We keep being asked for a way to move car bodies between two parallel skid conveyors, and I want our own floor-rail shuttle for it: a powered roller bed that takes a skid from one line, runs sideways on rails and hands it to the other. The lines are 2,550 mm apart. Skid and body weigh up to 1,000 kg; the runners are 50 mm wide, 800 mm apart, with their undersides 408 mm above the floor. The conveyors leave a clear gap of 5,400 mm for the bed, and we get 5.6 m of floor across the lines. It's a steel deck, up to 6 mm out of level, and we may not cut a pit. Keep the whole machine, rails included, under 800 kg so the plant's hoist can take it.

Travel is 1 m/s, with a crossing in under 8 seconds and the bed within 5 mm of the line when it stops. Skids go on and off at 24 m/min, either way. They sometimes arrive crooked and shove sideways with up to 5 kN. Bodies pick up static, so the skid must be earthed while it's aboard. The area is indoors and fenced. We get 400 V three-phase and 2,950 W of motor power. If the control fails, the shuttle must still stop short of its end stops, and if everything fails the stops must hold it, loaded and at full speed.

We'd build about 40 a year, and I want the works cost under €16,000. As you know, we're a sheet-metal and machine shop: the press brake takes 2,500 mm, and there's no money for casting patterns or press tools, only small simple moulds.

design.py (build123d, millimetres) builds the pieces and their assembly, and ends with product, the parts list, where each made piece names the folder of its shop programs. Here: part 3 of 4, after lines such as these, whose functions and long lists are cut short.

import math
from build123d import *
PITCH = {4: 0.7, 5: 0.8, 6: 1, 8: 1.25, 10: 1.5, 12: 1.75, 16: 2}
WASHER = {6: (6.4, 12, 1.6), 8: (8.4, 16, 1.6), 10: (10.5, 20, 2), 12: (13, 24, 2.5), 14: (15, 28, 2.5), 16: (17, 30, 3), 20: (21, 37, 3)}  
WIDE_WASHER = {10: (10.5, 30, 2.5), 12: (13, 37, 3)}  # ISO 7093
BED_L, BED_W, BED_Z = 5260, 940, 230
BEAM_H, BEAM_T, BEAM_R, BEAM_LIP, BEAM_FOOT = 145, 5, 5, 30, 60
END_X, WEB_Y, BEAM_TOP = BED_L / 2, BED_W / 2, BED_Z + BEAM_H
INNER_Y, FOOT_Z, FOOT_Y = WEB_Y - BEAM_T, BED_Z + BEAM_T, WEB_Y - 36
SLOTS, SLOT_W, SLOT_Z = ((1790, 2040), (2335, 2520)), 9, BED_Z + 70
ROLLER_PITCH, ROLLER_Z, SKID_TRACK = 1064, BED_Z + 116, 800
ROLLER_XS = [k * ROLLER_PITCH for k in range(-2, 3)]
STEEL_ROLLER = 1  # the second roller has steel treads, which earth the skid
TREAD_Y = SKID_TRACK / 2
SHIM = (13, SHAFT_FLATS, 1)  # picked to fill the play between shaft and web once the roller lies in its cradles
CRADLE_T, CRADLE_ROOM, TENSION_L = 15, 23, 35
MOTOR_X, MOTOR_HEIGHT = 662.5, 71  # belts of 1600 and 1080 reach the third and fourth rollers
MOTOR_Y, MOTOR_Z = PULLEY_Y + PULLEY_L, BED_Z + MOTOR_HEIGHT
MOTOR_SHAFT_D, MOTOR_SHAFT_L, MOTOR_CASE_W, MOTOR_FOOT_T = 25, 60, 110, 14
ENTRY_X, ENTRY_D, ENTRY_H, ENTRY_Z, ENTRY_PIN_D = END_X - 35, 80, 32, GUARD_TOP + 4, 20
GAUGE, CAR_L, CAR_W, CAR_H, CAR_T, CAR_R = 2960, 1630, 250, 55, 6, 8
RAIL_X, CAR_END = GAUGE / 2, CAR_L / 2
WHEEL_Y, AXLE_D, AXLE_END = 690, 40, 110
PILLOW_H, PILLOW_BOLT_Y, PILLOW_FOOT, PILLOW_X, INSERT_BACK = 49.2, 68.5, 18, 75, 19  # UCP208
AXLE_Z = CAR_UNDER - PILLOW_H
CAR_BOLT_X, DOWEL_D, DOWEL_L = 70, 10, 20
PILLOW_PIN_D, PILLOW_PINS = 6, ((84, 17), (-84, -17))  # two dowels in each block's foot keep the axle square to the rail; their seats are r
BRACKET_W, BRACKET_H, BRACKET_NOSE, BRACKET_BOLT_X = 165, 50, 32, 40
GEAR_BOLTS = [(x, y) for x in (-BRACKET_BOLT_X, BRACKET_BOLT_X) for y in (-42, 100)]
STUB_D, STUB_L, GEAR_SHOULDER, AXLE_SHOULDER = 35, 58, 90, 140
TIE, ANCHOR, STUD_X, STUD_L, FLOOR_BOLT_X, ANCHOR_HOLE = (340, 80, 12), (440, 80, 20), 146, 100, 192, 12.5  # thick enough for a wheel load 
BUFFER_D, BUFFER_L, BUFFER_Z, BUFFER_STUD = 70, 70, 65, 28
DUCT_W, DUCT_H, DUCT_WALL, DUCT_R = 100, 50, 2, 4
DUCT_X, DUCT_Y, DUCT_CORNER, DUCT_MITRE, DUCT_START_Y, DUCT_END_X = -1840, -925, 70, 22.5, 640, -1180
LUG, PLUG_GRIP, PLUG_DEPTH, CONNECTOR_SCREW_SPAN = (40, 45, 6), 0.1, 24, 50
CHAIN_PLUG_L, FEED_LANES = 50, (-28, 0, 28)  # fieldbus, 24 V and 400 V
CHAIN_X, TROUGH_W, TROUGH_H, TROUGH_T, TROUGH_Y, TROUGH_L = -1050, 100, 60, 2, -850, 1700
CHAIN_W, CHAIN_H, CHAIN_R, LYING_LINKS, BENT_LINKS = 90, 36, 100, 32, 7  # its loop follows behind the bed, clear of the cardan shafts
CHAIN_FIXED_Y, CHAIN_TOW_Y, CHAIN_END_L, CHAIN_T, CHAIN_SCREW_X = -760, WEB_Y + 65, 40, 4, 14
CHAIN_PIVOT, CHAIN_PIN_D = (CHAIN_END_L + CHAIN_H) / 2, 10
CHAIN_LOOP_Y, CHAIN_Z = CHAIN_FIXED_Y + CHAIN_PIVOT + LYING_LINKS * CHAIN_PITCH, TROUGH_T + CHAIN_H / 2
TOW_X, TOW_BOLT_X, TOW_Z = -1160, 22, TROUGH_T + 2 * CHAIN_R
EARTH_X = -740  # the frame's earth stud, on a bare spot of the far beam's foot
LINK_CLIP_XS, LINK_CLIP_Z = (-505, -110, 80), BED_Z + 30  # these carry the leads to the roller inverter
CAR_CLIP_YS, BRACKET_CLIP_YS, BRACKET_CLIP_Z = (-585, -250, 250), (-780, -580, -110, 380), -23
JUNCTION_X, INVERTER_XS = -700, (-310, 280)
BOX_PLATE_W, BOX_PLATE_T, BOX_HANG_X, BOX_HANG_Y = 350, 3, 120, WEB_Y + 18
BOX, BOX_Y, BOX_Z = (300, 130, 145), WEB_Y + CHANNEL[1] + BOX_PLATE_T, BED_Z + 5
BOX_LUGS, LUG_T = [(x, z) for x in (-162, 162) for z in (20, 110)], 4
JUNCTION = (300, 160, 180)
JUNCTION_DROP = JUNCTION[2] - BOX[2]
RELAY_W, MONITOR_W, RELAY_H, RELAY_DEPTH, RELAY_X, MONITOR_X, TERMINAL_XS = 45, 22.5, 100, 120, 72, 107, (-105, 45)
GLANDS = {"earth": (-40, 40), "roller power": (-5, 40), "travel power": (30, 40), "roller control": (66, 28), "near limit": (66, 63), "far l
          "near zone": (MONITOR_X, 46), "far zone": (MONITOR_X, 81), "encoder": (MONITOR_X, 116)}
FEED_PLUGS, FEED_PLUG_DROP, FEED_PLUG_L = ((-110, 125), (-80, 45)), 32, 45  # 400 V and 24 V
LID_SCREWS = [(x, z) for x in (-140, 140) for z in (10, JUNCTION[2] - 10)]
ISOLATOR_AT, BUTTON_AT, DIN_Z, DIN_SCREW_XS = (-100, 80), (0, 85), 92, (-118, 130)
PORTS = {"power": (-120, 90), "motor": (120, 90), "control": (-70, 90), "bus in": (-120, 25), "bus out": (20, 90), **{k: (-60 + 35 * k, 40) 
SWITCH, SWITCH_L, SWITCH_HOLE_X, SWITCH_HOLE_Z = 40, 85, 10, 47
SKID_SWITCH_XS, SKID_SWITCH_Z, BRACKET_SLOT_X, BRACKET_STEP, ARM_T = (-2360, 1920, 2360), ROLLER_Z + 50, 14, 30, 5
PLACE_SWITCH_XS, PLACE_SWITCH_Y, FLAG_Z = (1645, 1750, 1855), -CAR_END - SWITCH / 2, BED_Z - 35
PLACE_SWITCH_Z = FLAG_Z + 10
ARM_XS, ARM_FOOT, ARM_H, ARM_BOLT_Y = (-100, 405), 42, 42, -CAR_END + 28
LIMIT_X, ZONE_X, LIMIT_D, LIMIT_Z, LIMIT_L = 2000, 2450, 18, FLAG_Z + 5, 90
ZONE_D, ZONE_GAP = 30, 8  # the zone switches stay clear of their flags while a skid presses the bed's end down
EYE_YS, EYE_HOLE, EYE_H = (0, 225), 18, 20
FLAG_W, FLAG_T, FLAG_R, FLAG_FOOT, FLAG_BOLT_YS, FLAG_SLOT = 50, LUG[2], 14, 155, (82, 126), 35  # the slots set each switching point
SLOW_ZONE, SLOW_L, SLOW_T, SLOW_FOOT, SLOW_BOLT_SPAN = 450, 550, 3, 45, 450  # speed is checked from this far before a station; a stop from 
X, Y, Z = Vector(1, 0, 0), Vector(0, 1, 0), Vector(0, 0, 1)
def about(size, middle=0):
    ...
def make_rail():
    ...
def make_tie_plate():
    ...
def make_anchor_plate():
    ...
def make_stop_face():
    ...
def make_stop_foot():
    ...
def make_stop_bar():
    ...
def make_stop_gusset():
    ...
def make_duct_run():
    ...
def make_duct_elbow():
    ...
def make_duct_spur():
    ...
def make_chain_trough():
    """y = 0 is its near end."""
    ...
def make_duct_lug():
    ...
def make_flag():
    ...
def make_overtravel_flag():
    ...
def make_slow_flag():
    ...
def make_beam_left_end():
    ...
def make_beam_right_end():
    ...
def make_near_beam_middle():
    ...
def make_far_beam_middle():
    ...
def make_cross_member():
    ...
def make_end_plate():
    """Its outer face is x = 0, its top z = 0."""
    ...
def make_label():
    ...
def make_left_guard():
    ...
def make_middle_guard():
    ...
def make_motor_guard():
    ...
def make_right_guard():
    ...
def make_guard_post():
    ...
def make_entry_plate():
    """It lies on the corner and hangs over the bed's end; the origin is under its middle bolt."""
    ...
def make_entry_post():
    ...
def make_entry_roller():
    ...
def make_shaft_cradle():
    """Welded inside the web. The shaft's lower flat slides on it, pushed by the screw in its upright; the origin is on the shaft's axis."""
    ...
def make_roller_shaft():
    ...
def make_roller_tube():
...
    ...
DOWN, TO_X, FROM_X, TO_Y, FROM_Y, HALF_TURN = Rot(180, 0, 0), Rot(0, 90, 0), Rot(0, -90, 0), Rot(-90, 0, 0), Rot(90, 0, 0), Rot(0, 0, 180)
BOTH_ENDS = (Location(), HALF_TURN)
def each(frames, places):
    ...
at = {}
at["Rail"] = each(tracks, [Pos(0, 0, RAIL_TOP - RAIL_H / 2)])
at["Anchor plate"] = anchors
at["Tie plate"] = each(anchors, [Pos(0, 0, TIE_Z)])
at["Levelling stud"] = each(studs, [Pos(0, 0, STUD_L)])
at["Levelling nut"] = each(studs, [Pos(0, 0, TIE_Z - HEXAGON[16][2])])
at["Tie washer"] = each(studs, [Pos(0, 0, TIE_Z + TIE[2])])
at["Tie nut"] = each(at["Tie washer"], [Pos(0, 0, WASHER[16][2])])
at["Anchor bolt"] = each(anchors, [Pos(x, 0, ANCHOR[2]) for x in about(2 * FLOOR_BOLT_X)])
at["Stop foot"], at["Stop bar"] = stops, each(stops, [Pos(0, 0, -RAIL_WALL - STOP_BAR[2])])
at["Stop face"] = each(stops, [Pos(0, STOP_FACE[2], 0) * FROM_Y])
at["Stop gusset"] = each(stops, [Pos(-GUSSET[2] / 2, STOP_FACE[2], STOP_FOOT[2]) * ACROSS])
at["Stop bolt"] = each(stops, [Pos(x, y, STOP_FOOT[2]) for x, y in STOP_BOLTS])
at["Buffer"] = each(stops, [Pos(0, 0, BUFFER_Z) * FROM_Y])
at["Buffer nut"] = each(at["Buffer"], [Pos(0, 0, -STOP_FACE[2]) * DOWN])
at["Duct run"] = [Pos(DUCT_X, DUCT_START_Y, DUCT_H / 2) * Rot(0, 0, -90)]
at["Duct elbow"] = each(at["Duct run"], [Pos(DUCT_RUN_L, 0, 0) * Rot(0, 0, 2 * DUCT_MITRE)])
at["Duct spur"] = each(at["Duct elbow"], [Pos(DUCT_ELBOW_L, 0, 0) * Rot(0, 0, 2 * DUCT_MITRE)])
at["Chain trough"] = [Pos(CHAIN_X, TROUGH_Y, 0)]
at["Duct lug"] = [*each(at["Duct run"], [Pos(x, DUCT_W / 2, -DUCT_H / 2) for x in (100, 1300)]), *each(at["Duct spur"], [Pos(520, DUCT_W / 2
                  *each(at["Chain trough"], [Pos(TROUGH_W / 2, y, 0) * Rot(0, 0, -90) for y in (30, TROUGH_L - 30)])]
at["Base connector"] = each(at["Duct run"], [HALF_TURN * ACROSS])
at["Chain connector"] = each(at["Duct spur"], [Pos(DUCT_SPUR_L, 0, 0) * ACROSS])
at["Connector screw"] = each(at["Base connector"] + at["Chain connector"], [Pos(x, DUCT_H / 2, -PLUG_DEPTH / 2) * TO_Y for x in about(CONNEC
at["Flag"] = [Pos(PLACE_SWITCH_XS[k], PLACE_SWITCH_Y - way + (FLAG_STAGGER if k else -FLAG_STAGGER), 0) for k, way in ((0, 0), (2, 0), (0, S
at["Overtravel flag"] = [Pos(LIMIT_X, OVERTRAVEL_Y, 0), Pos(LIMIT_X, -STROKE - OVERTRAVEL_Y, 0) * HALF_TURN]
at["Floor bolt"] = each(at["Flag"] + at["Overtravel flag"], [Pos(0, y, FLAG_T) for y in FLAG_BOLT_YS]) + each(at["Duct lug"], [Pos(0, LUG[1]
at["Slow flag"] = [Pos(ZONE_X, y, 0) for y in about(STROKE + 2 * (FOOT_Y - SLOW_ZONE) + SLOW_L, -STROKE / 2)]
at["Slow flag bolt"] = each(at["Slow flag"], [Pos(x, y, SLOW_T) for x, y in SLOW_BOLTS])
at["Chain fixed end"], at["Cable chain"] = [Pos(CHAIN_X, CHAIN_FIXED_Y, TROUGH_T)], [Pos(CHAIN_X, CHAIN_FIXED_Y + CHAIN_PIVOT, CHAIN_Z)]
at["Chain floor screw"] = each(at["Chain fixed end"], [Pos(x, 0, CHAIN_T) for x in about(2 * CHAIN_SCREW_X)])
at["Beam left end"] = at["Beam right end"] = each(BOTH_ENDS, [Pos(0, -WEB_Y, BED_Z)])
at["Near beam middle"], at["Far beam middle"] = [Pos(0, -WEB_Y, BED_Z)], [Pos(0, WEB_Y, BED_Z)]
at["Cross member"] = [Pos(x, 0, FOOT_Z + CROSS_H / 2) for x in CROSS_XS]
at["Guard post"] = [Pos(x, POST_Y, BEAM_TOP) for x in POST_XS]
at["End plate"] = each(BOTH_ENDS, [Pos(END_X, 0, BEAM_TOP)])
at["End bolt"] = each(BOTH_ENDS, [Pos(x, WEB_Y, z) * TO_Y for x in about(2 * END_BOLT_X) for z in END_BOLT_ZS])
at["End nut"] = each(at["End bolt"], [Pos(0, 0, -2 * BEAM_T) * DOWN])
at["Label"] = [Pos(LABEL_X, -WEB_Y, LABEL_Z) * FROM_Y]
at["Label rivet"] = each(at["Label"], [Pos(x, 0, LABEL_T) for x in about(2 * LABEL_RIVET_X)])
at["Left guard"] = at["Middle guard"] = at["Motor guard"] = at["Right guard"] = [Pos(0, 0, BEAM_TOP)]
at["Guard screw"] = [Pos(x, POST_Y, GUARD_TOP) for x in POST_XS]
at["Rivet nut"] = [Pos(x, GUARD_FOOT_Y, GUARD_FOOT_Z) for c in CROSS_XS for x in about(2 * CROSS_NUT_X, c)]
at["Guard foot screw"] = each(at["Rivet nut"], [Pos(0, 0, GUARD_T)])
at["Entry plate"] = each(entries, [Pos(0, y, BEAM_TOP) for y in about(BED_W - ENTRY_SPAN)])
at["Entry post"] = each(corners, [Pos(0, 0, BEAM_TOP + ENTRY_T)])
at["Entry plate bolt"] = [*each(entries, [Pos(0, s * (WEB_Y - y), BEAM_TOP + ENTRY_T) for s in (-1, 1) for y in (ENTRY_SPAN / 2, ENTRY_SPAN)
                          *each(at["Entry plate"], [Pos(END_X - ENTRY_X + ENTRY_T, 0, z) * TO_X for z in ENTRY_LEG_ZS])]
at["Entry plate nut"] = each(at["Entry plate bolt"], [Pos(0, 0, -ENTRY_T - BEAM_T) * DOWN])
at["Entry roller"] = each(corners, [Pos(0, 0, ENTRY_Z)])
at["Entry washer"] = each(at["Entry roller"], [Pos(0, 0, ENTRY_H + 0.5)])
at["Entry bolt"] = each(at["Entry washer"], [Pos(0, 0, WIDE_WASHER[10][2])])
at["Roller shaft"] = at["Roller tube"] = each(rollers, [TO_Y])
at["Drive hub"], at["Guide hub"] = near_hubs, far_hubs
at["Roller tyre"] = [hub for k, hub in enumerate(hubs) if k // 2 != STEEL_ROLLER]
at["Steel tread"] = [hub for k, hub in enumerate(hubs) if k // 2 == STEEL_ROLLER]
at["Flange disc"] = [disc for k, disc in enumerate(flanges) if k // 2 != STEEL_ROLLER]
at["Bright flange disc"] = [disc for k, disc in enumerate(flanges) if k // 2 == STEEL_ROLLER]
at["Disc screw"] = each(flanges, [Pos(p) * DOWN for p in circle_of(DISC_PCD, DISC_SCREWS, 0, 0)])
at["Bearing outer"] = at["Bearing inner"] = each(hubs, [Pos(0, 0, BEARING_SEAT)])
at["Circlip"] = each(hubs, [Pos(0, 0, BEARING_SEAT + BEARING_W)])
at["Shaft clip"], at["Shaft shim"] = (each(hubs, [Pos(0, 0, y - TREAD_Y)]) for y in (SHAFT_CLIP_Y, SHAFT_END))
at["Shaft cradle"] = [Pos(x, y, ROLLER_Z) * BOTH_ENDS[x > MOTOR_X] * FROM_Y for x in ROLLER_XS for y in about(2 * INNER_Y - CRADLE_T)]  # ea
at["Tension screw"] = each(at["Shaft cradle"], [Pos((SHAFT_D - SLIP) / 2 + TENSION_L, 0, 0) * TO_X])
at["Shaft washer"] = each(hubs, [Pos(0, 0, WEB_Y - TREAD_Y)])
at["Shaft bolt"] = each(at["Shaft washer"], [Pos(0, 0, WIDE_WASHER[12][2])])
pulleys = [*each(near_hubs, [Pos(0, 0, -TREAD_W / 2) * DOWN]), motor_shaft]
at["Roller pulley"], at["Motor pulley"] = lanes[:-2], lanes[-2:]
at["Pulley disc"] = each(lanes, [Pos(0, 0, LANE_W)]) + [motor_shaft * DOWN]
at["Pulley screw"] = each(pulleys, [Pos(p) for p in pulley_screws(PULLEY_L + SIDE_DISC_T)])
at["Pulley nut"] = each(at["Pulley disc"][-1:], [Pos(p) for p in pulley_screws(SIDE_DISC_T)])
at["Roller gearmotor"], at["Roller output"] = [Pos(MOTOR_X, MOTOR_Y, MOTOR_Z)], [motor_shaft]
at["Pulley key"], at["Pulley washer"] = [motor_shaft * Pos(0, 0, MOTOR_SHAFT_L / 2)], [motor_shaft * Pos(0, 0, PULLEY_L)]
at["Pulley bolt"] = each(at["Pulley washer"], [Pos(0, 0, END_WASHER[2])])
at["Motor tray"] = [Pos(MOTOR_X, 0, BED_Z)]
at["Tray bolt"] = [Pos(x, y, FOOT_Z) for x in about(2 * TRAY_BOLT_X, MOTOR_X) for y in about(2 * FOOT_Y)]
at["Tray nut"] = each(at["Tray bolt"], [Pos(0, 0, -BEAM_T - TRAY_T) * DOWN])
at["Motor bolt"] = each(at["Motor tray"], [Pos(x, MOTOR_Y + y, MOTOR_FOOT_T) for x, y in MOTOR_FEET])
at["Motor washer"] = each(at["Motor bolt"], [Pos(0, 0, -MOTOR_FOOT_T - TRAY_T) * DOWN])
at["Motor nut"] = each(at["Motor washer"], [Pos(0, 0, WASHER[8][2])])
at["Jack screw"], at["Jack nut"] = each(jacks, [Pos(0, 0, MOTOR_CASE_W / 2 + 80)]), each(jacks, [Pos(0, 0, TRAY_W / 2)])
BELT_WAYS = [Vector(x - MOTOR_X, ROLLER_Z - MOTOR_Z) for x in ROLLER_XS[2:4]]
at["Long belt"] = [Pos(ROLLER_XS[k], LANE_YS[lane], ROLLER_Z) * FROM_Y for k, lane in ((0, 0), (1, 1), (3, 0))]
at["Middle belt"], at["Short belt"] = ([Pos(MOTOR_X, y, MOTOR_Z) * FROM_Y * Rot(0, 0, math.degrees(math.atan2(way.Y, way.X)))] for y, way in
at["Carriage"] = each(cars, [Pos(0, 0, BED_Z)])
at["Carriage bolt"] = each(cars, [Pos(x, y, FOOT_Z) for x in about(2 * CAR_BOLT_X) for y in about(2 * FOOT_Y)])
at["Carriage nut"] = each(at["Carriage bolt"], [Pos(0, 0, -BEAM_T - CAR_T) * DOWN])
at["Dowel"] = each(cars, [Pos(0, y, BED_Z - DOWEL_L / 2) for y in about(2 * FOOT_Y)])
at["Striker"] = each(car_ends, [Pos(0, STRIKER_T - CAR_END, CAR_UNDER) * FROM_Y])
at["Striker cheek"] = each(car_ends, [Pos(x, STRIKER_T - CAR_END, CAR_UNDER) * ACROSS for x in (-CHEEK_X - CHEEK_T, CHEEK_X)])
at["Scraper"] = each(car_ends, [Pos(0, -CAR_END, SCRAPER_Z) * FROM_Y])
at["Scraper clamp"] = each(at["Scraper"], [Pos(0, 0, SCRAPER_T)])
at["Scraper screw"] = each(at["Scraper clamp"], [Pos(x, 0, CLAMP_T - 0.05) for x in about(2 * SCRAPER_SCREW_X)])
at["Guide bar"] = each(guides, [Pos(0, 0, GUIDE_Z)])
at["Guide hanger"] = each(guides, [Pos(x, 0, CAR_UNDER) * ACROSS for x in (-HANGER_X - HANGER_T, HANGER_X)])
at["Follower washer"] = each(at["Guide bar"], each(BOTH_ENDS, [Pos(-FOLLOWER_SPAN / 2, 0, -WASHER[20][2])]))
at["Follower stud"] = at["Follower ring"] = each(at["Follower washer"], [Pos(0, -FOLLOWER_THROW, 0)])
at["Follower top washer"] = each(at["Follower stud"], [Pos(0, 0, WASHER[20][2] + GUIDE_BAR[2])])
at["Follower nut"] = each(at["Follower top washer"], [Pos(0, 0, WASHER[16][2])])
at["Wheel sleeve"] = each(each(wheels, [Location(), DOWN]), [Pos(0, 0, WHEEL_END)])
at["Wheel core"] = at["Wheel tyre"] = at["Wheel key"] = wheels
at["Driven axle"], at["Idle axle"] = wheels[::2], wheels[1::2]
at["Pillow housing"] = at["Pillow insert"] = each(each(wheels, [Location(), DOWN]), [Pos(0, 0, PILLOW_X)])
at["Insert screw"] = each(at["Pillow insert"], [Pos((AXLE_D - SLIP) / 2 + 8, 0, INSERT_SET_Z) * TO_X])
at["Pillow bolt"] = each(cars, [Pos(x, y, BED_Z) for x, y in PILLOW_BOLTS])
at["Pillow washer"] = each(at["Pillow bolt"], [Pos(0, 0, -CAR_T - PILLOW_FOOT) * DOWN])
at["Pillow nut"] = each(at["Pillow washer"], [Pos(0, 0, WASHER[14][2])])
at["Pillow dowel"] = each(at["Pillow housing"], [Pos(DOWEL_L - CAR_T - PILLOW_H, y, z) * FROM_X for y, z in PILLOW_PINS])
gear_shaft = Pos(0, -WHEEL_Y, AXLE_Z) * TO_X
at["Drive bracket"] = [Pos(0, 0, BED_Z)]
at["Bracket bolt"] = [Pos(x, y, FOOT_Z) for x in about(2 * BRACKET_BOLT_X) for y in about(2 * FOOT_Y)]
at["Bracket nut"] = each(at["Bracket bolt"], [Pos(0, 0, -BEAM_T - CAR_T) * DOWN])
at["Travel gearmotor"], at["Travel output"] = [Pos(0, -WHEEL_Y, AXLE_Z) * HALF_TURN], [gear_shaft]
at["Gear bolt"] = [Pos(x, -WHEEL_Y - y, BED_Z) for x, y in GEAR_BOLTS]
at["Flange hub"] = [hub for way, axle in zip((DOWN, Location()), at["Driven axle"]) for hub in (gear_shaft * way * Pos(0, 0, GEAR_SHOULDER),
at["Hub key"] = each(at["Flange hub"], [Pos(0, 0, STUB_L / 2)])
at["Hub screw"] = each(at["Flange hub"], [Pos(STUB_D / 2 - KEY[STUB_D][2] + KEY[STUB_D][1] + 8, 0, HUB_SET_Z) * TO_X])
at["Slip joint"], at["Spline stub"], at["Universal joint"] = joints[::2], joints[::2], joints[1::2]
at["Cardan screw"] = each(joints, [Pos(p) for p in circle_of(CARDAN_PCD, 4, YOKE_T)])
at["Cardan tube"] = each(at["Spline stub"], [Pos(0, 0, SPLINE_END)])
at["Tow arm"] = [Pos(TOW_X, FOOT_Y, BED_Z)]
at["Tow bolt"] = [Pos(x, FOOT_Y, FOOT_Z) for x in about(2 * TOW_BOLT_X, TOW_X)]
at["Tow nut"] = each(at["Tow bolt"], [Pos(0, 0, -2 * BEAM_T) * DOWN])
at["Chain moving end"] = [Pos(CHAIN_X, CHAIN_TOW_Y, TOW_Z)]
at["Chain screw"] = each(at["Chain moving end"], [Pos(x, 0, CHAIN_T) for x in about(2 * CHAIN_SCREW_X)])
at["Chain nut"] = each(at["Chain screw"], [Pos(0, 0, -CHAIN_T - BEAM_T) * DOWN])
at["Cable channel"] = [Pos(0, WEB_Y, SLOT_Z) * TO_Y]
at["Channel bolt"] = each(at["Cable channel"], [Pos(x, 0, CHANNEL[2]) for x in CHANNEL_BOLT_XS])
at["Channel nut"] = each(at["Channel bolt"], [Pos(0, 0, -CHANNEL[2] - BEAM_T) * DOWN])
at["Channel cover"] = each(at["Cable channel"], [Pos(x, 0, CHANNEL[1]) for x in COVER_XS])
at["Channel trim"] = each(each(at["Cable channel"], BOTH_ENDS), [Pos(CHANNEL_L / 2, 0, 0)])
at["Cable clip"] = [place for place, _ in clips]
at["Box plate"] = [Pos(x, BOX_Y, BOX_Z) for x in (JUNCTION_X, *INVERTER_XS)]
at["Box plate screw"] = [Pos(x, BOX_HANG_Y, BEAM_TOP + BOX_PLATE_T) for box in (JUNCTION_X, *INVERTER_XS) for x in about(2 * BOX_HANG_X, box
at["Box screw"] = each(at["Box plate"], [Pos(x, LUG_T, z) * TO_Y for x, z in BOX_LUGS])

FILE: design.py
at["Clinch nut"] = each(at["Box screw"], [Pos(0, 0, -LUG_T - BOX_PLATE_T) * DOWN])
at["Junction box"], at["Inverter"] = each(at["Box plate"][:1], [Pos(0, 0, -JUNCTION_DROP)]), at["Box plate"][1:]
at["Earth stud"], at["Earth lug"] = [Pos(EARTH_X, FOOT_Y, FOOT_Z)], [Pos(EARTH_X, FOOT_Y, BED_Z) * DOWN]
at["Earth nut"] = each(at["Earth lug"], [Pos(0, 0, WASHER[6][2])])
at["Gland"], at["Feed plug"], at["Control plug"] = (each(at["Junction box"], [Pos(x, y, 0) * DOWN for x, y in places]) for places in (GLANDS.values(), FEED_PLUGS[:1], FEED_PLUGS[1:]))
at["Terminal rail"] = each(at["Junction box"], [Pos(0, 14, DIN_Z)])
at["Terminal rail screw"] = each(at["Terminal rail"], [Pos(x, 2, 0) * TO_Y for x in DIN_SCREW_XS])
at["Safety relay"], at["Speed monitor"] = (each(at["Terminal rail"], [Pos(x, 0, 0)]) for x in (RELAY_X, MONITOR_X))
at["Box lid"] = each(at["Junction box"], [Pos(0, JUNCTION[1], 0)])
at["Lid screw"] = each(at["Box lid"], [Pos(x, BOX_WALL, z) * TO_Y for x, z in LID_SCREWS])
at["Isolator"], at["Stop contacts"] = (each(at["Box lid"], [Pos(x, 0, z) * TO_Y]) for x, z in (ISOLATOR_AT, BUTTON_AT))
at["Isolator handle"], at["Stop button"] = (each(at[name], [Pos(0, 0, BOX_WALL)]) for name in ("Isolator", "Stop contacts"))
at["Switch bracket"] = [Pos(x, INNER_Y, SLOT_Z) for x in SKID_SWITCH_XS]
at["Slot bolt"] = each(at["Switch bracket"], [Pos(x, BEAM_T, 0) * TO_Y for x in about(2 * BRACKET_SLOT_X)])
at["Slot nut"] = each(at["Slot bolt"], [Pos(0, 0, -BEAM_T - ARM_T) * DOWN])
at["Switch arm"] = [Pos(RAIL_X, -CAR_END, BED_Z)]
at["Arm bolt"] = [Pos(x, ARM_BOLT_Y, BED_Z + ARM_T) for x in about(2 * PILLOW_X, RAIL_X)]
at["Cube switch"] = [*[Pos(x, TREAD_Y, SKID_SWITCH_Z) for x in SKID_SWITCH_XS], *[Pos(x, PLACE_SWITCH_Y, PLACE_SWITCH_Z) * Rot(0, 180, 0) for x in PLACE_SWITCH_XS]]
at["Switch screw"] = each(at["Cube switch"], [Pos(x, -SWITCH / 2, -SWITCH_HOLE_Z) * FROM_Y for x in about(2 * SWITCH_HOLE_X)])
at["Overtravel switch"], at["Zone switch"] = ([Pos(x, y, LIMIT_Z) for y in about(2 * FOOT_Y)] for x in (LIMIT_X, ZONE_X))
at["Overtravel nut"], at["Zone nut"] = (each([Pos(x, y, BED_Z) for y in about(2 * FOOT_Y)], [Pos(0, 0, BEAM_T), DOWN]) for x in (LIMIT_X, ZONE_X))
at["Photo eye"] = [end * Pos(ENTRY_X, y, BEAM_TOP) for end, y in zip(BOTH_ENDS, EYE_YS)]
at["Eye screw"] = each(at["Photo eye"], [Pos(0, y, EYE_H) for y in about(2 * EYE_HOLE)])


def copies(name, piece):
    return [place * piece for place in at[name]]


def every(*names):
    return [f"{name}-{k + 1}" for name in names for k in range(len(at[name]))]


def share(k, of, *names):
    """The copies that belong to the k-th of several like groups."""
    return [copy for name in names for n, copy in enumerate(every(name)) if n * of // len(at[name]) == k]


def place_of(copy):
    name, _, number = copy.rpartition("-")
    return at[name][int(number) - 1]


def axis_of(copy):
    return Plane(place_of(copy)).z_dir


def put(names, way=Z, travel=120):
    return {"put": [names] if isinstance(names, str) else names, "from": [round(v, 6) for v in way], "travel": travel}


def seat(names, travel=100, sense=1):
    """Steps that bring each copy in along its own axis."""
    ways = {}
    for name in names:
        ways.setdefault(tuple(round(sense * v) for v in axis_of(name)), []).append(name)
    return [put(same, way, travel) for way, same in ways.items()]


def fasten(*names):
    return [step for name in names for step in seat(every(name), 50)]


def group(name, steps, way, travel):
    return [{"group": name, "steps": steps}, put("@" + name, way, travel)]


def treads(k, bright="Steel tread", dark="Roller tyre"):
    return every(bright) if k == STEEL_ROLLER else share(k - (k > STEEL_ROLLER), len(ROLLER_XS) - 1, dark)


def flange_discs(k):
    return treads(k, "Bright flange disc", "Flange disc")


def pulley_discs(k):
    """Those of roller k; the motor's come last."""
    return every("Pulley disc")[2 * k:2 * k + 2 + (k == len(ROLLER_XS))]


def pulley_steps(k):
    wheels = every("Roller pulley", "Motor pulley")[2 * k:2 * k + 2]
    stack = [copy for lane in zip(wheels, pulley_discs(k)) for copy in lane] + pulley_discs(k)[2:]
    return [*[put(copy, axis_of(copy), 40) for copy in stack], *seat(share(k, len(pulleys), "Pulley screw"))]


def roller_steps(k):
    def mine(name):
        return share(k, len(ROLLER_XS), name)

    near, far = (put(tread, axis_of(tread)) if k == STEEL_ROLLER else {"put": [tread], "in_place": "poured"} for tread in treads(k))
    return group(f"roller {k + 1}", [
        put(mine("Roller tube")),
        *group(f"drive wheel {k + 1}", [put(mine("Drive hub")), near, *pulley_steps(k)], -Y, 150),
        *group(f"guide wheel {k + 1}", [put(mine("Guide hub")), far, *seat(flange_discs(k), 30, -1), *seat(mine("Disc screw"), 30)], Y, 100),
        *seat(mine("Bearing outer") + mine("Bearing inner"), 40), *seat(mine("Circlip"), 20), *seat(mine("Roller shaft"), 950), *seat(mine("Shaft clip"), 50)], Z, 250)


def wheel_steps(k):
    axle = f"{'Idle' if k % 2 else 'Driven'} axle-{k // 2 + 1}"
    return group(f"wheel set {k + 1}", [
        put(axle), put(f"Wheel key-{k + 1}", -Z, 20),
        *group(f"wheel {k + 1}", [put(f"Wheel core-{k + 1}"), {"put": [f"Wheel tyre-{k + 1}"], "in_place": "poured"}], -axis_of(axle), 200),
        *seat(share(k, 4, "Wheel sleeve"), 180), *seat(share(k, 4, "Pillow housing", "Pillow insert"), 160), *seat(share(k, 4, "Insert screw"), 40), *([] if k % 2 else [put(f"Hub key-{k + 2}", -Z, 20)])], -Z, 200)


def carriage_steps(k):
    def mine(name):
        return share(k, 2, name)

    hangers = [] if k else [put(every("Guide hanger"), -Z), put(every("Guide bar"), -Z)]
    followers = [] if k else [put(every("Follower washer"), -Z), put(every("Follower stud", "Follower ring"), -Z),
                              *[{"put": share(n, 2, name), "path": [[0, 0, 22], [0, y, 0], [0, 0, -120]]} for name in ("Follower top washer", "Follower nut") for n, y in enumerate((80, -80))]]
    return group(f"carriage {k + 1}", [
        put(mine("Carriage")), put(mine("Striker"), -Z), put(mine("Striker cheek"), -Z), *hangers, *followers, *wheel_steps(2 * k), *wheel_steps(2 * k + 1),
        *[step for name in ("Pillow dowel", "Pillow bolt", "Pillow washer", "Pillow nut", "Scraper", "Scraper clamp", "Scraper screw") for step in seat(mine(name), 50)]], X if k else -X, 1400)


def cardan_steps(k):
    def mine(name):
        return share(k, 2, name)

    screws = [{"put": [screw], "path": [list(axis_of(screw) * 20), [0, *list(3 * (place_of(screw).position - gear_shaft.position))[1:]]]} for screw in mine("Cardan screw")]
    return group(f"cardan shaft {k + 1}", [
        put(mine("Cardan tube")), *seat(mine("Universal joint"), 40, -1), *seat(mine("Slip joint") + mine("Spline stub"), 40, -1), *seat(mine("Flange hub"), 40, -1), *screws], X if k else -X, 100)


def hinge(name, place, axis):
    return {"name": name, "type": "hinge", "on": "shuttle", "moves": name, "at": list(place.position), "axis": list(axis)}


def laid(body, corners, radius):
    """A cable's points and directions along straight runs with round corners."""
    corners = [Vector(p) for p in corners]
    ways = [(b - a).normalized() for a, b in zip(corners, corners[1:])]
    points = [(corners[0], ways[0])]
    for corner, a, b in zip(corners[1:], ways, ways[1:]):
        back = radius * math.tan(math.radians(a.get_angle(b)) / 2)
        points += [(corner - a * back, a), (corner + b * back, b)]
    points.append((corners[-1], ways[-1]))
    return [[body, list(p), list(way)] for k, (p, way) in enumerate(points) if k == 0 or (p - points[k - 1][0]).length > 1]


def cable(d, finish, corners):
    return {"d": d, "finish": finish, "through": laid("shuttle", corners, 3.5 * d)}


def port(k, name):
    return Vector(INVERTER_XS[k] + PORTS[name][0], BOX_Y + PORTS[name][1], BOX_Z - PLUG_L)


def in_box(x, y, z):
    return at["Junction box"][0].position + Vector(x, y, z)


def terminal(gland):
    """Where the lead through that gland ends: on the terminals, the safety relay or the speed monitor."""
    x, y = GLANDS[gland]
    return in_box(x, y, DIN_Z - (28 if x < TERMINAL_XS[1] else RELAY_H / 2))


def hanging(a, b, z):
    return [a, (a.X, a.Y, z), (b.X, b.Y, z), b]


def clipped(a, b, lane, low):
    """From one box to another through the clips on the far web."""
    y, z = WEB_Y + 10 + 10 * lane, LINK_CLIP_Z + 8 - 8 * lane
    up, down = min(a.X, next(x for x in LINK_CLIP_XS if x > a.X) - 50), LINK_CLIP_XS[-1] + 70 - 12 * lane
    return [a, (a.X, a.Y, low), (up, y, low), (up, y, z), (down, y, z), (down, y, low + 15), (b.X, b.Y, low + 15), b]


def upper_run(x, z):
    """Part of a side band of the chain, from the loop to the moving end."""
    return [["track", [x, CHAIN_LOOP_Y - CHAIN_H / 2, z], list(-Y)], ["shuttle", [x, CHAIN_TOW_Y + CHAIN_PIVOT + CHAIN_H / 2, z], list(-Y)]]


def duct_cable(d, finish, lane):
    """From the base connector to the chain's sockets."""
    z = DUCT_H / 2
    corners = [(DUCT_X - lane, DUCT_START_Y - PLUG_DEPTH, z), (DUCT_X - lane, DUCT_Y + DUCT_CORNER - lane / 2, z), (DUCT_X + DUCT_CORNER - lane / 2, DUCT_Y - lane, z), (DUCT_END_X - PLUG_DEPTH, DUCT_Y - lane, z)]
    return {"d": d, "finish": finish, "through": laid("track", corners, 3.5 * d)}


def feed(d, finish, lane, tail):
    """A chain cable, plugged at both ends: from the duct into the trough, round the loop, and under the far beam to its tail."""
    x, high, y = CHAIN_X + lane, TOW_Z + CHAIN_H / 2, FOOT_Y + 0.35 * lane
    floor = [(DUCT_END_X + CHAIN_PLUG_L, DUCT_Y - lane, DUCT_H / 2), (x, DUCT_Y - lane, DUCT_H / 2), (x, CHAIN_FIXED_Y, CHAIN_Z)]
    loop = [(x, CHAIN_LOOP_Y, CHAIN_Z), (x, CHAIN_LOOP_Y + CHAIN_R, CHAIN_Z), (x, CHAIN_LOOP_Y + CHAIN_R, high), (x, CHAIN_LOOP_Y, high)]
    on_board = [(x, CHAIN_TOW_Y, high), (x, y, high), (tail[-1].X - 80, y, high), (tail[-1].X, y, tail[0].Z), *tail]
    return {"d": d, "finish": finish, "through": laid("track", floor, 6 * d) + laid("track", loop, CHAIN_R) + laid("shuttle", on_board, 4 * d)}


def feed_tails():
    bus = port(0, "bus in")
    return [[bus - Z * 60, bus], *[[in_box(x, y - FEED_PLUG_L, -FEED_PLUG_DROP)] for x, y in FEED_PLUGS[::-1]]]


UNDER_Z, CLIPPED_Z = BED_Z - 8, BED_Z - 22  # under the beams: sensor leads, and cables in clips


def channel_lead(d, start, lane, out, low, end):
    """From a switch, under the far beam and along the cable channel, which it leaves at x = out."""
    x = start[-1][0]
    y, z, clear = WEB_Y + 16 + 8 * (lane // 4), SLOT_Z - 12 + 8 * (lane % 4), BOX_Y + PORTS[0][1]
    return cable(d, "black rubber", [*start, (x, clear, UNDER_Z), (x, clear, z), (x, y, z), (out, y, z), (out, clear, z), (out, clear, low), (end.X, end.Y, low), end])


def sensor_lead(start, lane, k, socket):
    """To a socket of inverter k."""
    end, side = port(k, socket), 1 if start[-1][0] > 0 else -1
    return channel_lead(5, start, lane, INVERTER_XS[k] + side * (BOX_PLATE_W / 2 + 15 + 7 * socket), end.Z - 25 - 7 * (4 - socket), end)


def safety_lead(start, n, gland):
    """To the junction box."""
    return channel_lead(6, start, 8 + n, JUNCTION_X + BOX_PLATE_W / 2 + 8 + 7 * n, 150 - 6 * n, terminal(gland))


def skid_lead(x):
    return [(x, TREAD_Y, SKID_SWITCH_Z - SWITCH_L), (x, TREAD_Y, UNDER_Z)]


def over_carriage(k):
    """Lane k from beside the right carriage, through the clips on its top, and down again before the far beam."""
    on, beside, z = RAIL_X + PILLOW_X + 10 - 7 * k, RAIL_X + CAR_W / 2 + 30 - 7 * k, BED_Z + 15
    half = [(on, 315 + 5 * k, z), (beside, 340 + 5 * k, z), (beside, 395, UNDER_Z)]
    return [(x, -y, z) for x, y, z in half[::-1]] + half


def place_lead(k):
    """Along the switch arm, over the carriage's nose and under the near beam."""
    x, y, top, lane = PLACE_SWITCH_XS[k], PLACE_SWITCH_Y + 54 - 7 * k, PLACE_SWITCH_Z + SWITCH_L, over_carriage(k + 1)
    beside, (on, _, z) = lane[0][0], lane[2]
    return [(x, PLACE_SWITCH_Y, top), (x, PLACE_SWITCH_Y, top + 20), (x, y, top + 20), (x, y, z), (on, y, z), (on, -562 + 5 * k, z), (beside, -537 + 5 * k, z), (beside, -488, UNDER_Z), *lane]


def eye_lead(k):
    """Along the inside of the end plate."""
    s, (x, y, z) = 1 - 2 * k, (at["Photo eye"][k] * Pos(-EYE_PLUG, 0, EYE_H / 2)).position
    wall, far = s * (END_X - 20), FOOT_Y - 50
    return [(x, y, z), (x - 25 * s, y, z), (x - 25 * s, y, SLOT_Z), (wall, y, SLOT_Z), (wall, far, SLOT_Z), (wall, far, UNDER_Z)]


def limit_lead(x, side):
    """Off an M18 or M30 switch. The near ones cross the bed on the carriage, or along the end plate."""
    y, top, wall = side * FOOT_Y, LIMIT_Z + LIMIT_L + 22, END_X - 32
    start = [(x, y, LIMIT_Z + LIMIT_L), (x, y, top)]
    if side > 0:
        aside = x + (ZONE_D if x == ZONE_X else LIMIT_D) + 2
        return [*start, (aside, y - 45, top), (aside, y - 45, UNDER_Z)]
    if x == ZONE_X:
        return [*start, (wall, y + 130, top), (wall, FOOT_Y - 50, top), (wall, FOOT_Y - 50, UNDER_Z)]
    return [*start, (x - 45, y, top), (x - 45, y, FOOT_Z + 4), (RAIL_X + 230, y, FOOT_Z + 4), *over_carriage(0)[1:]]


def travel_motor_lead():
    """Clipped along the drive bracket, and arched over the turning hub."""
    plug, end, z = Vector(95, -WHEEL_Y - 326, AXLE_Z - 8), port(0, "motor"), BED_Z - 15
    x = BRACKET_W / 2 + 12
    arch = [(x, BRACKET_CLIP_YS[0] + 25, z), (x, -WHEEL_Y, z + 22), (x, BRACKET_CLIP_YS[1] - 25, z)]
    return [plug, plug - Y * 55, plug + (100, -55, 25), (plug.X + 100, -CAR_END - 90, z), (x, -CAR_END, z), *arch, (x, WEB_Y + 35, z), (0, end.Y, 150), (end.X, end.Y, 150), end]


def roller_motor_lead():
    plug, end = Vector(MOTOR_X - 95, MOTOR_Y + 340, MOTOR_Z + 6), port(1, "motor")
    return [plug, plug + Y * 140, (end.X, plug.Y + 140, plug.Z), (end.X, plug.Y + 140, CLIPPED_Z), (end.X, WEB_Y + 10, CLIPPED_Z), (end.X, WEB_Y + 35, 120), (end.X, end.Y, 120), end]


if __name__ == "__main__":
    assembly = Compound(children=[
        *copies("Rail", make_rail()),  # Rail
        *copies("Anchor plate", make_anchor_plate()),  # Anchor plate
        *copies("Tie plate", make_tie_plate()),  # Tie plate
        *copies("Stop foot", make_stop_foot()),  # Stop foot
        *copies("Stop face", make_stop_face()),  # Stop face
        *copies("Stop gusset", make_stop_gusset()),  # Stop gusset
        *copies("Stop bar", make_stop_bar()),  # Stop bar
        *copies("Duct run", make_duct_run()),  # Duct run
        *copies("Duct elbow", make_duct_elbow()),  # Duct elbow
        *copies("Duct spur", make_duct_spur()),  # Duct spur
        *copies("Duct lug", make_duct_lug()),  # Duct lug
        *copies("Flag", make_flag()),  # Flag
        *copies("Overtravel flag", make_overtravel_flag()),  # Overtravel flag
        *copies("Slow flag", make_slow_flag()),  # Slow flag
        *copies("Chain trough", make_chain_trough()),  # Chain trough
        *copies("Beam left end", make_beam_left_end()),  # Beam left end
        *copies("Beam right end", make_beam_right_end()),  # Beam right end
        *copies("Near beam middle", make_near_beam_middle()),  # Near beam middle
        *copies("Far beam middle", make_far_beam_middle()),  # Far beam middle
        *copies("Cross member", make_cross_member()),  # Cross member
        *copies("Guard post", make_guard_post()),  # Guard post
        *copies("Shaft cradle", make_shaft_cradle()),  # Shaft cradle
        *copies("End plate", make_end_plate()),  # End plate
        *copies("Label", make_label()),  # Label

        *copies("Left guard", make_left_guard()),  # Left guard
        *copies("Middle guard", make_middle_guard()),  # Middle guard
        *copies("Motor guard", make_motor_guard()),  # Motor guard
        *copies("Right guard", make_right_guard()),  # Right guard
        *copies("Entry plate", make_entry_plate()),  # Entry plate
        *copies("Entry post", make_entry_post()),  # Entry post
        *copies("Entry roller", make_entry_roller()),  # Entry roller
        *copies("Roller shaft", make_roller_shaft()),  # Roller shaft
        *copies("Roller tube", make_roller_tube()),  # Roller tube
        *copies("Drive hub", make_drive_hub()),  # Drive hub
        *copies("Guide hub", make_guide_hub()),  # Guide hub
        *copies("Roller tyre", make_roller_tyre()),  # Roller tyre
        *copies("Steel tread", make_steel_tread()),  # Steel tread
        *copies("Flange disc", make_flange_disc()),  # Flange disc
        *copies("Bright flange disc", make_flange_disc()),  # Bright flange disc
        *copies("Roller pulley", make_roller_pulley()),  # Roller pulley
        *copies("Motor pulley", make_motor_pulley()),  # Motor pulley
        *copies("Pulley disc", make_pulley_disc()),  # Pulley disc
        *copies("Motor tray", make_motor_tray()),  # Motor tray
        *copies("Carriage", make_carriage()),  # Carriage
        *copies("Striker", make_striker()),  # Striker
        *copies("Striker cheek", make_striker_cheek()),  # Striker cheek
        *copies("Scraper", make_scraper()),  # Scraper
        *copies("Scraper clamp", make_scraper_clamp()),  # Scraper clamp
        *copies("Guide bar", make_guide_bar()),  # Guide bar
        *copies("Guide hanger", make_guide_hanger()),  # Guide hanger
        *copies("Wheel core", make_wheel_core()),  # Wheel core
        *copies("Wheel tyre", make_wheel_tyre()),  # Wheel tyre
        *copies("Wheel sleeve", make_wheel_sleeve()),  # Wheel sleeve
        *copies("Driven axle", make_driven_axle()),  # Driven axle
        *copies("Idle axle", make_idle_axle()),  # Idle axle
        *copies("Drive bracket", make_drive_bracket()),  # Drive bracket
        *copies("Flange hub", make_flange_hub()),  # Flange hub
        *copies("Cardan tube", make_cardan_tube()),  # Cardan tube
        *copies("Tow arm", make_tow_arm()),  # Tow arm
        *copies("Cable channel", make_cable_channel()),  # Cable channel
        *copies("Box plate", make_box_plate()),  # Box plate
        *copies("Switch bracket", make_switch_bracket()),  # Switch bracket
        *copies("Switch arm", make_switch_arm()),  # Switch arm
        *copies("Travel gearmotor", make_travel_gearmotor()),  # Travel gearmotor
        *copies("Travel output", make_travel_output()),  # Travel output
        *copies("Roller gearmotor", make_roller_gearmotor()),  # Roller gearmotor
        *copies("Roller output", make_roller_output()),  # Roller output
        *copies("Universal joint", make_universal_joint()),  # Universal joint
        *copies("Slip joint", make_slip_joint()),  # Slip joint
        *copies("Spline stub", make_spline_stub()),  # Spline stub
        *copies("Pillow housing", make_pillow_housing()),  # Pillow housing
        *copies("Pillow insert", make_pillow_insert()),  # Pillow insert
        *copies("Bearing outer", make_bearing_outer()),  # Bearing outer
        *copies("Bearing inner", make_bearing_inner()),  # Bearing inner
        *copies("Circlip", make_circlip()),  # Circlip
        *copies("Shaft clip", make_shaft_clip()),  # Shaft clip
        *copies("Shaft shim", make_washer(*SHIM)),  # Shaft shim
        *copies("Follower stud", make_follower_stud()),  # Follower stud
        *copies("Follower ring", make_follower_ring()),  # Follower ring
        *copies("Long belt", make_belt(ROLLER_PITCH)),  # Long belt
        *copies("Middle belt", make_belt(BELT_WAYS[0].length)),  # Middle belt
        *copies("Short belt", make_belt(BELT_WAYS[1].length)),  # Short belt
        *copies("Buffer", make_buffer()),  # Buffer
        *copies("Cable chain", make_cable_chain()),  # Cable chain
        *copies("Chain fixed end", make_chain_end()),  # Chain fixed end
        *copies("Chain moving end", make_chain_end()),  # Chain moving end
        *copies("Base connector", make_base_connector()),  # Base connector
        *copies("Chain connector", make_chain_connector()),  # Chain connector
        *copies("Feed plug", make_feed_plug()),  # Feed plug
        *copies("Control plug", make_feed_plug()),  # Control plug
        *copies("Inverter", make_inverter()),  # Inverter
        *copies("Junction box", make_junction_box()),  # Junction box
        *copies("Box lid", make_box_lid()),  # Box lid
        *copies("Terminal rail", make_terminal_rail()),  # Terminal rail
        *copies("Safety relay", make_rail_module(RELAY_W)),  # Safety relay
        *copies("Speed monitor", make_rail_module(MONITOR_W)),  # Speed monitor
        *copies("Isolator", make_panel_block(48)),  # Isolator
        *copies("Isolator handle", make_isolator_handle()),  # Isolator handle
        *copies("Stop contacts", make_panel_block(32)),  # Stop contacts
        *copies("Stop button", make_stop_button()),  # Stop button
        *copies("Gland", make_gland()),  # Gland
        *copies("Earth lug", make_washer(*WASHER[6])),  # Earth lug
        *copies("Cube switch", make_cube_switch()),  # Cube switch
        *copies("Overtravel switch", make_limit_switch(LIMIT_D)),  # Overtravel switch
        *copies("Zone switch", make_limit_switch(ZONE_D)),  # Zone switch
        *copies("Overtravel nut", make_nut(LIMIT_D, 24, 4)),  # Overtravel nut
        *copies("Zone nut", make_nut(ZONE_D, 36, 5)),  # Zone nut
        *copies("Photo eye", make_photo_eye()),  # Photo eye
        *copies("Wheel key", make_key(AXLE_D)),  # Wheel key
        *copies("Hub key", make_key(STUB_D)),  # Hub key
        *copies("Pulley key", make_key(MOTOR_SHAFT_D)),  # Pulley key
        *copies("Shaft washer", make_washer(*WIDE_WASHER[12])),  # Shaft washer
        *copies("Entry washer", make_washer(*WIDE_WASHER[10])),  # Entry washer
        *copies("Pulley washer", make_pulley_washer()),  # Pulley washer
        *copies("Channel trim", make_channel_trim()),  # Channel trim
        *copies("Channel cover", make_channel_cover()),  # Channel cover
        *copies("Cable clip", make_cable_clip()),  # Cable clip
        *copies("Anchor bolt", make_floor_anchor(10, ANCHOR[2])),  # Anchor bolt
        *copies("Floor bolt", make_floor_anchor(10, FLAG_T)),  # Floor bolt
        *copies("Slow flag bolt", make_floor_anchor(10, SLOW_T)),  # Slow flag bolt
        *copies("Stop bolt", make_cap_screw(10, 25)),  # Stop bolt
        *copies("End bolt", make_bolt(10, 25)),  # End bolt
        *copies("Entry plate bolt", make_bolt(10, 30)),  # Entry plate bolt
        *copies("Entry bolt", make_bolt(10, 20)),  # Entry bolt
        *copies("Shaft bolt", make_bolt(12, 30)),  # Shaft bolt
        *copies("Pulley bolt", make_bolt(10, 30)),  # Pulley bolt
        *copies("Tray bolt", make_bolt(10, 30)),  # Tray bolt
        *copies("Motor bolt", make_bolt(8, 35)),  # Motor bolt
        *copies("Jack screw", make_bolt(8, 80)),  # Jack screw
        *copies("Tension screw", make_cap_screw(8, TENSION_L)),  # Tension screw
        *copies("Carriage bolt", make_bolt(16, 35)),  # Carriage bolt
        *copies("Pillow bolt", make_bolt(14, 50)),  # Pillow bolt
        *copies("Bracket bolt", make_bolt(12, 30)),  # Bracket bolt
        *copies("Gear bolt", make_bolt(12, 25)),  # Gear bolt
        *copies("Tow bolt", make_bolt(8, 25)),  # Tow bolt
        *copies("Channel bolt", make_bolt(8, 20)),  # Channel bolt
        *copies("Slot bolt", make_bolt(8, 25)),  # Slot bolt
        *copies("Arm bolt", make_bolt(6, 12)),  # Arm bolt
        *copies("Earth stud", make_bolt(6, 16)),  # Earth stud
        *copies("Levelling nut", make_nut(16)),  # Levelling nut
        *copies("Tie nut", make_nut(16)),  # Tie nut
        *copies("Buffer nut", make_nut(12)),  # Buffer nut
        *copies("End nut", make_lock_nut(10)),  # End nut
        *copies("Pulley nut", make_nut(6)),  # Pulley nut
        *copies("Motor nut", make_lock_nut(8)),  # Motor nut
        *copies("Jack nut", make_nut(8)),  # Jack nut
        *copies("Carriage nut", make_lock_nut(16)),  # Carriage nut
        *copies("Pillow nut", make_lock_nut(14)),  # Pillow nut
        *copies("Bracket nut", make_lock_nut(12)),  # Bracket nut
        *copies("Channel nut", make_lock_nut(8)),  # Channel nut
        *copies("Slot nut", make_lock_nut(8)),  # Slot nut
        *copies("Earth nut", make_lock_nut(6)),  # Earth nut
        *copies("Chain nut", make_lock_nut(6)),  # Chain nut
        *copies("Tow nut", make_lock_nut(8)),  # Tow nut
        *copies("Tray nut", make_lock_nut(10)),  # Tray nut
        *copies("Entry plate nut", make_lock_nut(10)),  # Entry plate nut
        *copies("Follower nut", make_nut(16, h=8)),  # Follower nut
        *copies("Rivet nut", make_rivet_nut()),  # Rivet nut
        *copies("Clinch nut", make_clinch_nut()),  # Clinch nut
        *copies("Follower washer", make_washer(*WASHER[20])),  # Follower washer
        *copies("Follower top washer", make_washer(*WASHER[16])),  # Follower top washer
        *copies("Tie washer", make_washer(*WASHER[16])),  # Tie washer
        *copies("Motor washer", make_washer(*WASHER[8])),  # Motor washer
        *copies("Pillow washer", make_washer(*WASHER[14])),  # Pillow washer
        *copies("Pulley screw", make_cap_screw(6, 80)),  # Pulley screw
        *copies("Cardan screw", make_cap_screw(8, 16)),  # Cardan screw
        *copies("Box screw", make_cap_screw(6, 12)),  # Box screw
        *copies("Lid screw", make_cap_screw(5, 16)),  # Lid screw
        *copies("Switch screw", make_cap_screw(5, 45)),  # Switch screw
        *copies("Eye screw", make_cap_screw(4, 25)),  # Eye screw
        *copies("Terminal rail screw", make_cap_screw(4, 10)),  # Terminal rail screw
        *copies("Guard screw", make_button_screw(12)),  # Guard screw
        *copies("Guard foot screw", make_button_screw(16)),  # Guard foot screw
        *copies("Disc screw", make_button_screw(16)),  # Disc screw
        *copies("Box plate screw", make_cap_screw(5, 10)),  # Box plate screw
        *copies("Chain screw", make_button_screw(20)),  # Chain screw
        *copies("Chain floor screw", make_floor_anchor(6, CHAIN_T + TROUGH_T)),  # Chain floor screw
        *copies("Scraper screw", make_countersunk_screw(20)),  # Scraper screw
        *copies("Connector screw", make_tapping_screw()),  # Connector screw
        *copies("Levelling stud", make_stud(16, STUD_L)),  # Levelling stud
        *copies("Insert screw", make_stud(8, 8, 4)),  # Insert screw
        *copies("Hub screw", make_stud(8, 8, 4)),  # Hub screw
        *copies("Dowel", make_dowel(DOWEL_D)),  # Dowel
        *copies("Pillow dowel", make_dowel(PILLOW_PIN_D)),  # Pillow dowel
        *copies("Label rivet", make_rivet()),  # Label rivet
    ])

    ORANGE, IVORY = "#e87511 paint", "#cfcdbb paint"
    TRAVEL_UNIT = "helical-bevel gear motor 400 V 2.2 kW, synchronous, size 71, 19.6:1, 153 rpm, double shaft 35, brake 10 Nm, encoder, thermistor"
    ROLLER_UNIT = "helical gear motor 400 V 0.75 kW, synchronous, size 71, 23:1, 61 rpm, shaft 25, brake 5 Nm, thermistor"
    SLIP_UNIT = "slip universal joint 400 Nm with DIN 90 flange yoke and splined weld stub, 30 of slide"
    CHAIN_UNIT = "cable carrier 74 x 28, R100, 41 links, with its fixed end bracket and strain relief comb"
    BELT = "high-torque toothed belt {}-8M-30, carbon cord, for HTD pulleys, working pull 4500 N"  # one belt alone passes the peak torque, 3810 N, and the brake's, 2660 N
    SAFETY_SWITCH = "inductive safety sensor M{}, 24 V 0.5 W, range {}, two channels that open over a flag, with M12 plug"
    ROLLER_PARTS = ("Roller tube", "Drive hub", "Guide hub", "Disc screw", "Bearing outer", "Circlip", "Roller pulley")
    FEEDS = ((7, "green rubber"), (8, "grey rubber"), (10, "black rubber"))

    def made(name, material, finish):
        return {name: {"folder": name.lower().replace(" ", "_"), "material": material, "finish": finish}}

    def bought(name, what, finish, grams, **more):
        return {name: {"bought": what, "finish": finish, "grams": grams, **more}}

    def thread(male, d, start, way, length, pitch=None):
        return {"male": male, "d": d, "pitch": pitch or PITCH[d], "from": list(start), "to": list(Vector(start) + way * length)}

    turning = {
        # The two cardan shafts lie straight, and turn as one body with the output and both front wheels
        "drive axle": [*every("Travel output", "Flange hub", "Hub key", "Hub screw", "Slip joint", "Spline stub", "Universal joint", "Cardan screw", "Cardan tube", "Driven axle"),
                       *[c for k in (0, 2) for c in share(k, 4, "Wheel core", "Wheel tyre", "Wheel key", "Pillow insert", "Insert screw")]],
        **{f"idle wheel {k + 1}": [f"Idle axle-{k + 1}", *share(2 * k + 1, 4, "Wheel core", "Wheel tyre", "Wheel key", "Pillow insert", "Insert screw")] for k in range(2)},
        **{f"guide roller {k + 1}": [ring] for k, ring in enumerate(every("Follower ring"))},
        "convey": [*every("Roller output", "Motor pulley", "Pulley key", "Pulley washer", "Pulley bolt", "Pulley nut"), *pulley_discs(5), *share(5, 6, "Pulley screw")],
        **{f"roller {k + 1}": [*share(k, 5, *ROLLER_PARTS), *treads(k), *flange_discs(k), *pulley_discs(k), *share(k, 6, "Pulley screw")] for k in range(5)},
        **{f"entry roller {k + 1}": [roller] for k, roller in enumerate(every("Entry roller"))},
    }
    taken = {copy for body in turning.values() for copy in body}

    product = {
        "name": "Floor-rail shuttle for car-body skids",
        "yearly": 40,
        "pieces": {
            **made("Rail", "structural steel S355", "#85847a paint"),
            **made("Anchor plate", "mild steel S235", "zinc steel"),
            **made("Tie plate", "structural steel S355", IVORY),
            **made("Stop foot", "structural steel S355", IVORY),
            **made("Stop face", "structural steel S355", IVORY),
            **made("Stop gusset", "structural steel S355", IVORY),
            **made("Stop bar", "mild steel S235", "zinc steel"),
            **made("Duct run", "mild steel S235", "zinc steel"),
            **made("Duct elbow", "mild steel S235", "zinc steel"),
            **made("Duct spur", "mild steel S235", "zinc steel"),
            **made("Duct lug", "mild steel S235", "zinc steel"),
            **made("Flag", "structural steel S355", "zinc steel"),
            **made("Overtravel flag", "structural steel S355", "zinc steel"),
            **made("Slow flag", "galvanised steel DX51D", "zinc steel"),
            **made("Chain trough", "mild steel S235", "zinc steel"),
            **made("Beam left end", "mild steel S235", ORANGE),
            **made("Beam right end", "mild steel S235", ORANGE),
            **made("Near beam middle", "mild steel S235", ORANGE),
            **made("Far beam middle", "mild steel S235", ORANGE),
            **made("Cross member", "mild steel S235", ORANGE),
            **made("Guard post", "mild steel S235", ORANGE),
            **made("Shaft cradle", "mild steel S235", ORANGE),
            **made("End plate", "mild steel S235", ORANGE),
            **made("Label", "aluminium 5052-H32", "#d8dc1e paint"),
            **made("Left guard", "galvanised steel DX51D", "zinc steel"),
            **made("Middle guard", "galvanised steel DX51D", "zinc steel"),
            **made("Motor guard", "galvanised steel DX51D", "zinc steel"),
            **made("Right guard", "galvanised steel DX51D", "zinc steel"),
            **made("Entry plate", "mild steel S235", "zinc steel"),
            **made("Entry post", "mild steel S235", "zinc steel"),
            **made("Entry roller", "PA6", "#e0dc9c plastic"),
            **made("Roller shaft", "steel C45", "steel"),
            **made("Roller tube", "structural steel S355", "zinc steel"),
            **made("Drive hub", "mild steel S235", "steel"),
            **made("Guide hub", "mild steel S235", "steel"),
            **made("Roller tyre", "TPU", "#6b5530 plastic"),
            **made("Steel tread", "steel C45", "steel"),
            **made("Flange disc", "structural steel S355", "#5f5a3c paint"),
            "Bright flange disc": {"folder": "flange_disc", "material": "structural steel S355", "finish": "#b8bcc2 paint"},
            **made("Roller pulley", "steel C45", "blackened steel"),
            **made("Motor pulley", "steel C45", "blackened steel"),
            **made("Pulley disc", "mild steel S235", "blackened steel"),
            **made("Pulley washer", "mild steel S235", "blackened steel"),
            **made("Motor tray", "mild steel S235", ORANGE),
            **made("Carriage", "mild steel S235", ORANGE),
            **made("Striker", "mild steel S235", ORANGE),
            **made("Striker cheek", "structural steel S355", ORANGE),
            **made("Scraper", "acetal (POM)", "black plastic"),
            **made("Scraper clamp", "mild steel S235", "zinc steel"),
            **made("Guide bar", "mild steel S235", ORANGE),
            **made("Guide hanger", "mild steel S235", ORANGE),
            **made("Wheel core", "cast iron", "cast iron"),
            **made("Wheel tyre", "TPU", "#c9a57a plastic"),
            **made("Wheel sleeve", "mild steel S235", "zinc steel"),
            **made("Driven axle", "steel C45", "blackened steel"),
            **made("Idle axle", "steel C45", "blackened steel"),
            **made("Drive bracket", "mild steel S235", ORANGE),
            **made("Flange hub", "steel C45", "blackened steel"),
            **made("Cardan tube", "structural steel S355", "black paint"),
            **made("Tow arm", "mild steel S235", ORANGE),
            **made("Cable channel", "mild steel S235", "zinc steel"),
            **made("Box plate", "galvanised steel DX51D", "zinc steel"),
            **made("Switch bracket", "mild steel S235", "zinc steel"),
            **made("Switch arm", "mild steel S235", "zinc steel"),
            **bought("Travel gearmotor", TRAVEL_UNIT, "#66788a paint", 29000, threads=[thread(False, 12, (x, y, PILLOW_H), -Z, 24) for x, y in GEAR_BOLTS]),
            **bought("Travel output", TRAVEL_UNIT, "steel", 2600),
            **bought("Roller gearmotor", ROLLER_UNIT, "#66788a paint", 19000),
            **bought("Roller output", ROLLER_UNIT, "steel", 900, threads=[thread(False, 10, (0, 0, MOTOR_SHAFT_L), -Z, 22)]),
            **bought("Universal joint", "universal joint 400 Nm with DIN 90 flange yoke and weld yoke", "black paint", 1400, material="structural steel S355"),
            **bought("Slip joint", SLIP_UNIT, "black paint", 1700),
            **bought("Spline stub", SLIP_UNIT, "black paint", 780, material="structural steel S355"),
            **bought("Pillow housing", "pillow block bearing UCP208", "#23302c paint", 1600),
            **bought("Pillow insert", "pillow block bearing UCP208", "steel", 400, threads=[thread(False, 8, (26.5, 0, INSERT_SET_Z), -X, 7)]),
            **bought("Bearing outer", "ball bearing 6206-2RS C4 30x62x16", "steel", 130),
            **bought("Bearing inner", "ball bearing 6206-2RS C4 30x62x16", "steel", 70),
            **bought("Circlip", "retaining clip DIN 472 62x2", "blackened steel", 12, material="spring steel", flexible=True),
            **bought("Shaft clip", "retaining clip SW 30, 2.3 x 1.5", "blackened steel", 2.6, material="spring steel", flexible=True),
            **bought("Shaft shim", "shim washer 13 x 24, 0.2 to 2 as needed", "steel", 2.5),
            **bought("Follower stud", "cam follower KRE35-PP", "steel", 90, threads=[thread(True, 16, (0, 0, 15), Z, 17.5, 1.5)]),
            **bought("Follower ring", "cam follower KRE35-PP", "steel", 80),
            **bought("Long belt", BELT.format(2400), "black rubber", 400, material="rubber NBR"),  # HNBR
            **bought("Middle belt", BELT.format(1600), "black rubber", 270, material="rubber NBR"),  # HNBR
            **bought("Short belt", BELT.format(1080), "black rubber", 180, material="rubber NBR"),  # HNBR
            **bought("Buffer", "cellular polyurethane buffer 70 x 70, 500 J, stud M12", "#a5650f plastic", 250, threads=[thread(True, 12, (0, 0, 0), -Z, BUFFER_STUD)]),
            **bought("Cable chain", CHAIN_UNIT, "black plastic", 1400),
            **bought("Chain fixed end", CHAIN_UNIT, "black plastic", 45),
            **bought("Chain moving end", "moving end bracket of cable carrier 74 x 28, with strain relief comb", "black plastic", 45),
            **bought("Base connector", "keyed hybrid socket 400 V 16 A, 24 V and fieldbus, on a duct end", "grey plastic", 350),
            **bought("Chain connector", "keyed sockets and plugs, M23 power 6-pole 400 V 20 A, M23 signal 12-pole 24 V and M12 fieldbus, on a duct end", "grey plastic", 400),
            **bought("Feed plug", "keyed M23 power panel socket, 6-pole, with angled plug and cord grip, 400 V 20 A", "chrome", 130, threads=[thread(True, 20, (0, 0, 0), -Z, 8, 1.5)]),
            **bought("Control plug", "keyed M23 signal panel socket, 12-pole, with angled plug and cord grip, 24 V 7 A", "chrome", 130, threads=[thread(True, 20, (0, 0, 0), -Z, 8, 1.5)]),
            **bought("Inverter", "field inverter 400 V 2.2 kW IP65 with brake output, braking resistor, torque-off and fieldbus", "#d5d5d0 paint", 5500),
            **bought("Junction box", "die-cast enclosure 300 x 180 x 160 IP65", "#d5d5d0 paint", 2500, threads=[
                *[thread(False, 5, (x, JUNCTION[1], z), -Y, 16) for x, z in LID_SCREWS], *[thread(False, 4, (x, 14, DIN_Z), -Y, 11) for x in DIN_SCREW_XS],
                *[thread(False, 20, (x, y, 0), Z, BOX_WALL, 1.5) for x, y in (*GLANDS.values(), *FEED_PLUGS)]]),
            **bought("Box lid", "enclosure lid 300 x 180 with seal", "#d5d5d0 paint", 560),
            **bought("Terminal rail", "terminal strip 500 V 24 A on DIN rail, with earth terminals and fuses of 10 A and 4 A", "grey plastic", 400),
            **bought("Safety relay", "configurable safety relay 24 V 5 W, 20 inputs, 4 delayed outputs, 45 x 100 x 120", "yellow plastic", 240),
            **bought("Speed monitor", "safe speed monitor module 24 V 2 W for that relay, one encoder, 22.5 x 100 x 120", "yellow plastic", 120),
            **bought("Isolator", "isolator switch 3-pole 400 V 25 A", "black plastic", 150, threads=[thread(True, 22, (0, 0, 0), Z, 14, 1.5)]),
            **bought("Isolator handle", "lockable isolator front 64 x 64", "red plastic", 50, threads=[thread(False, 22, (0, 0, 0), Z, 13, 1.5)]),
            **bought("Stop contacts", "emergency stop contact block, 2 NC, 24 V 3 A", "black plastic", 50, threads=[thread(True, 22, (0, 0, 0), Z, 14, 1.5)]),
            **bought("Stop button", "mushroom head 40", "red plastic", 30, threads=[thread(False, 22, (0, 0, 0), Z, 13, 1.5)]),
            **bought("Gland", "cable gland M20 x 1.5", "grey plastic", 15, threads=[thread(True, 20, (0, 0, 0), -Z, 8, 1.5)]),
            **bought("Earth lug", "ring terminal M6", "copper", 1.2),
            **bought("Cube switch", "inductive sensor 40 x 40, 24 V 0.5 W, range 20, with M12 plug", "#2a9088 plastic", 130),
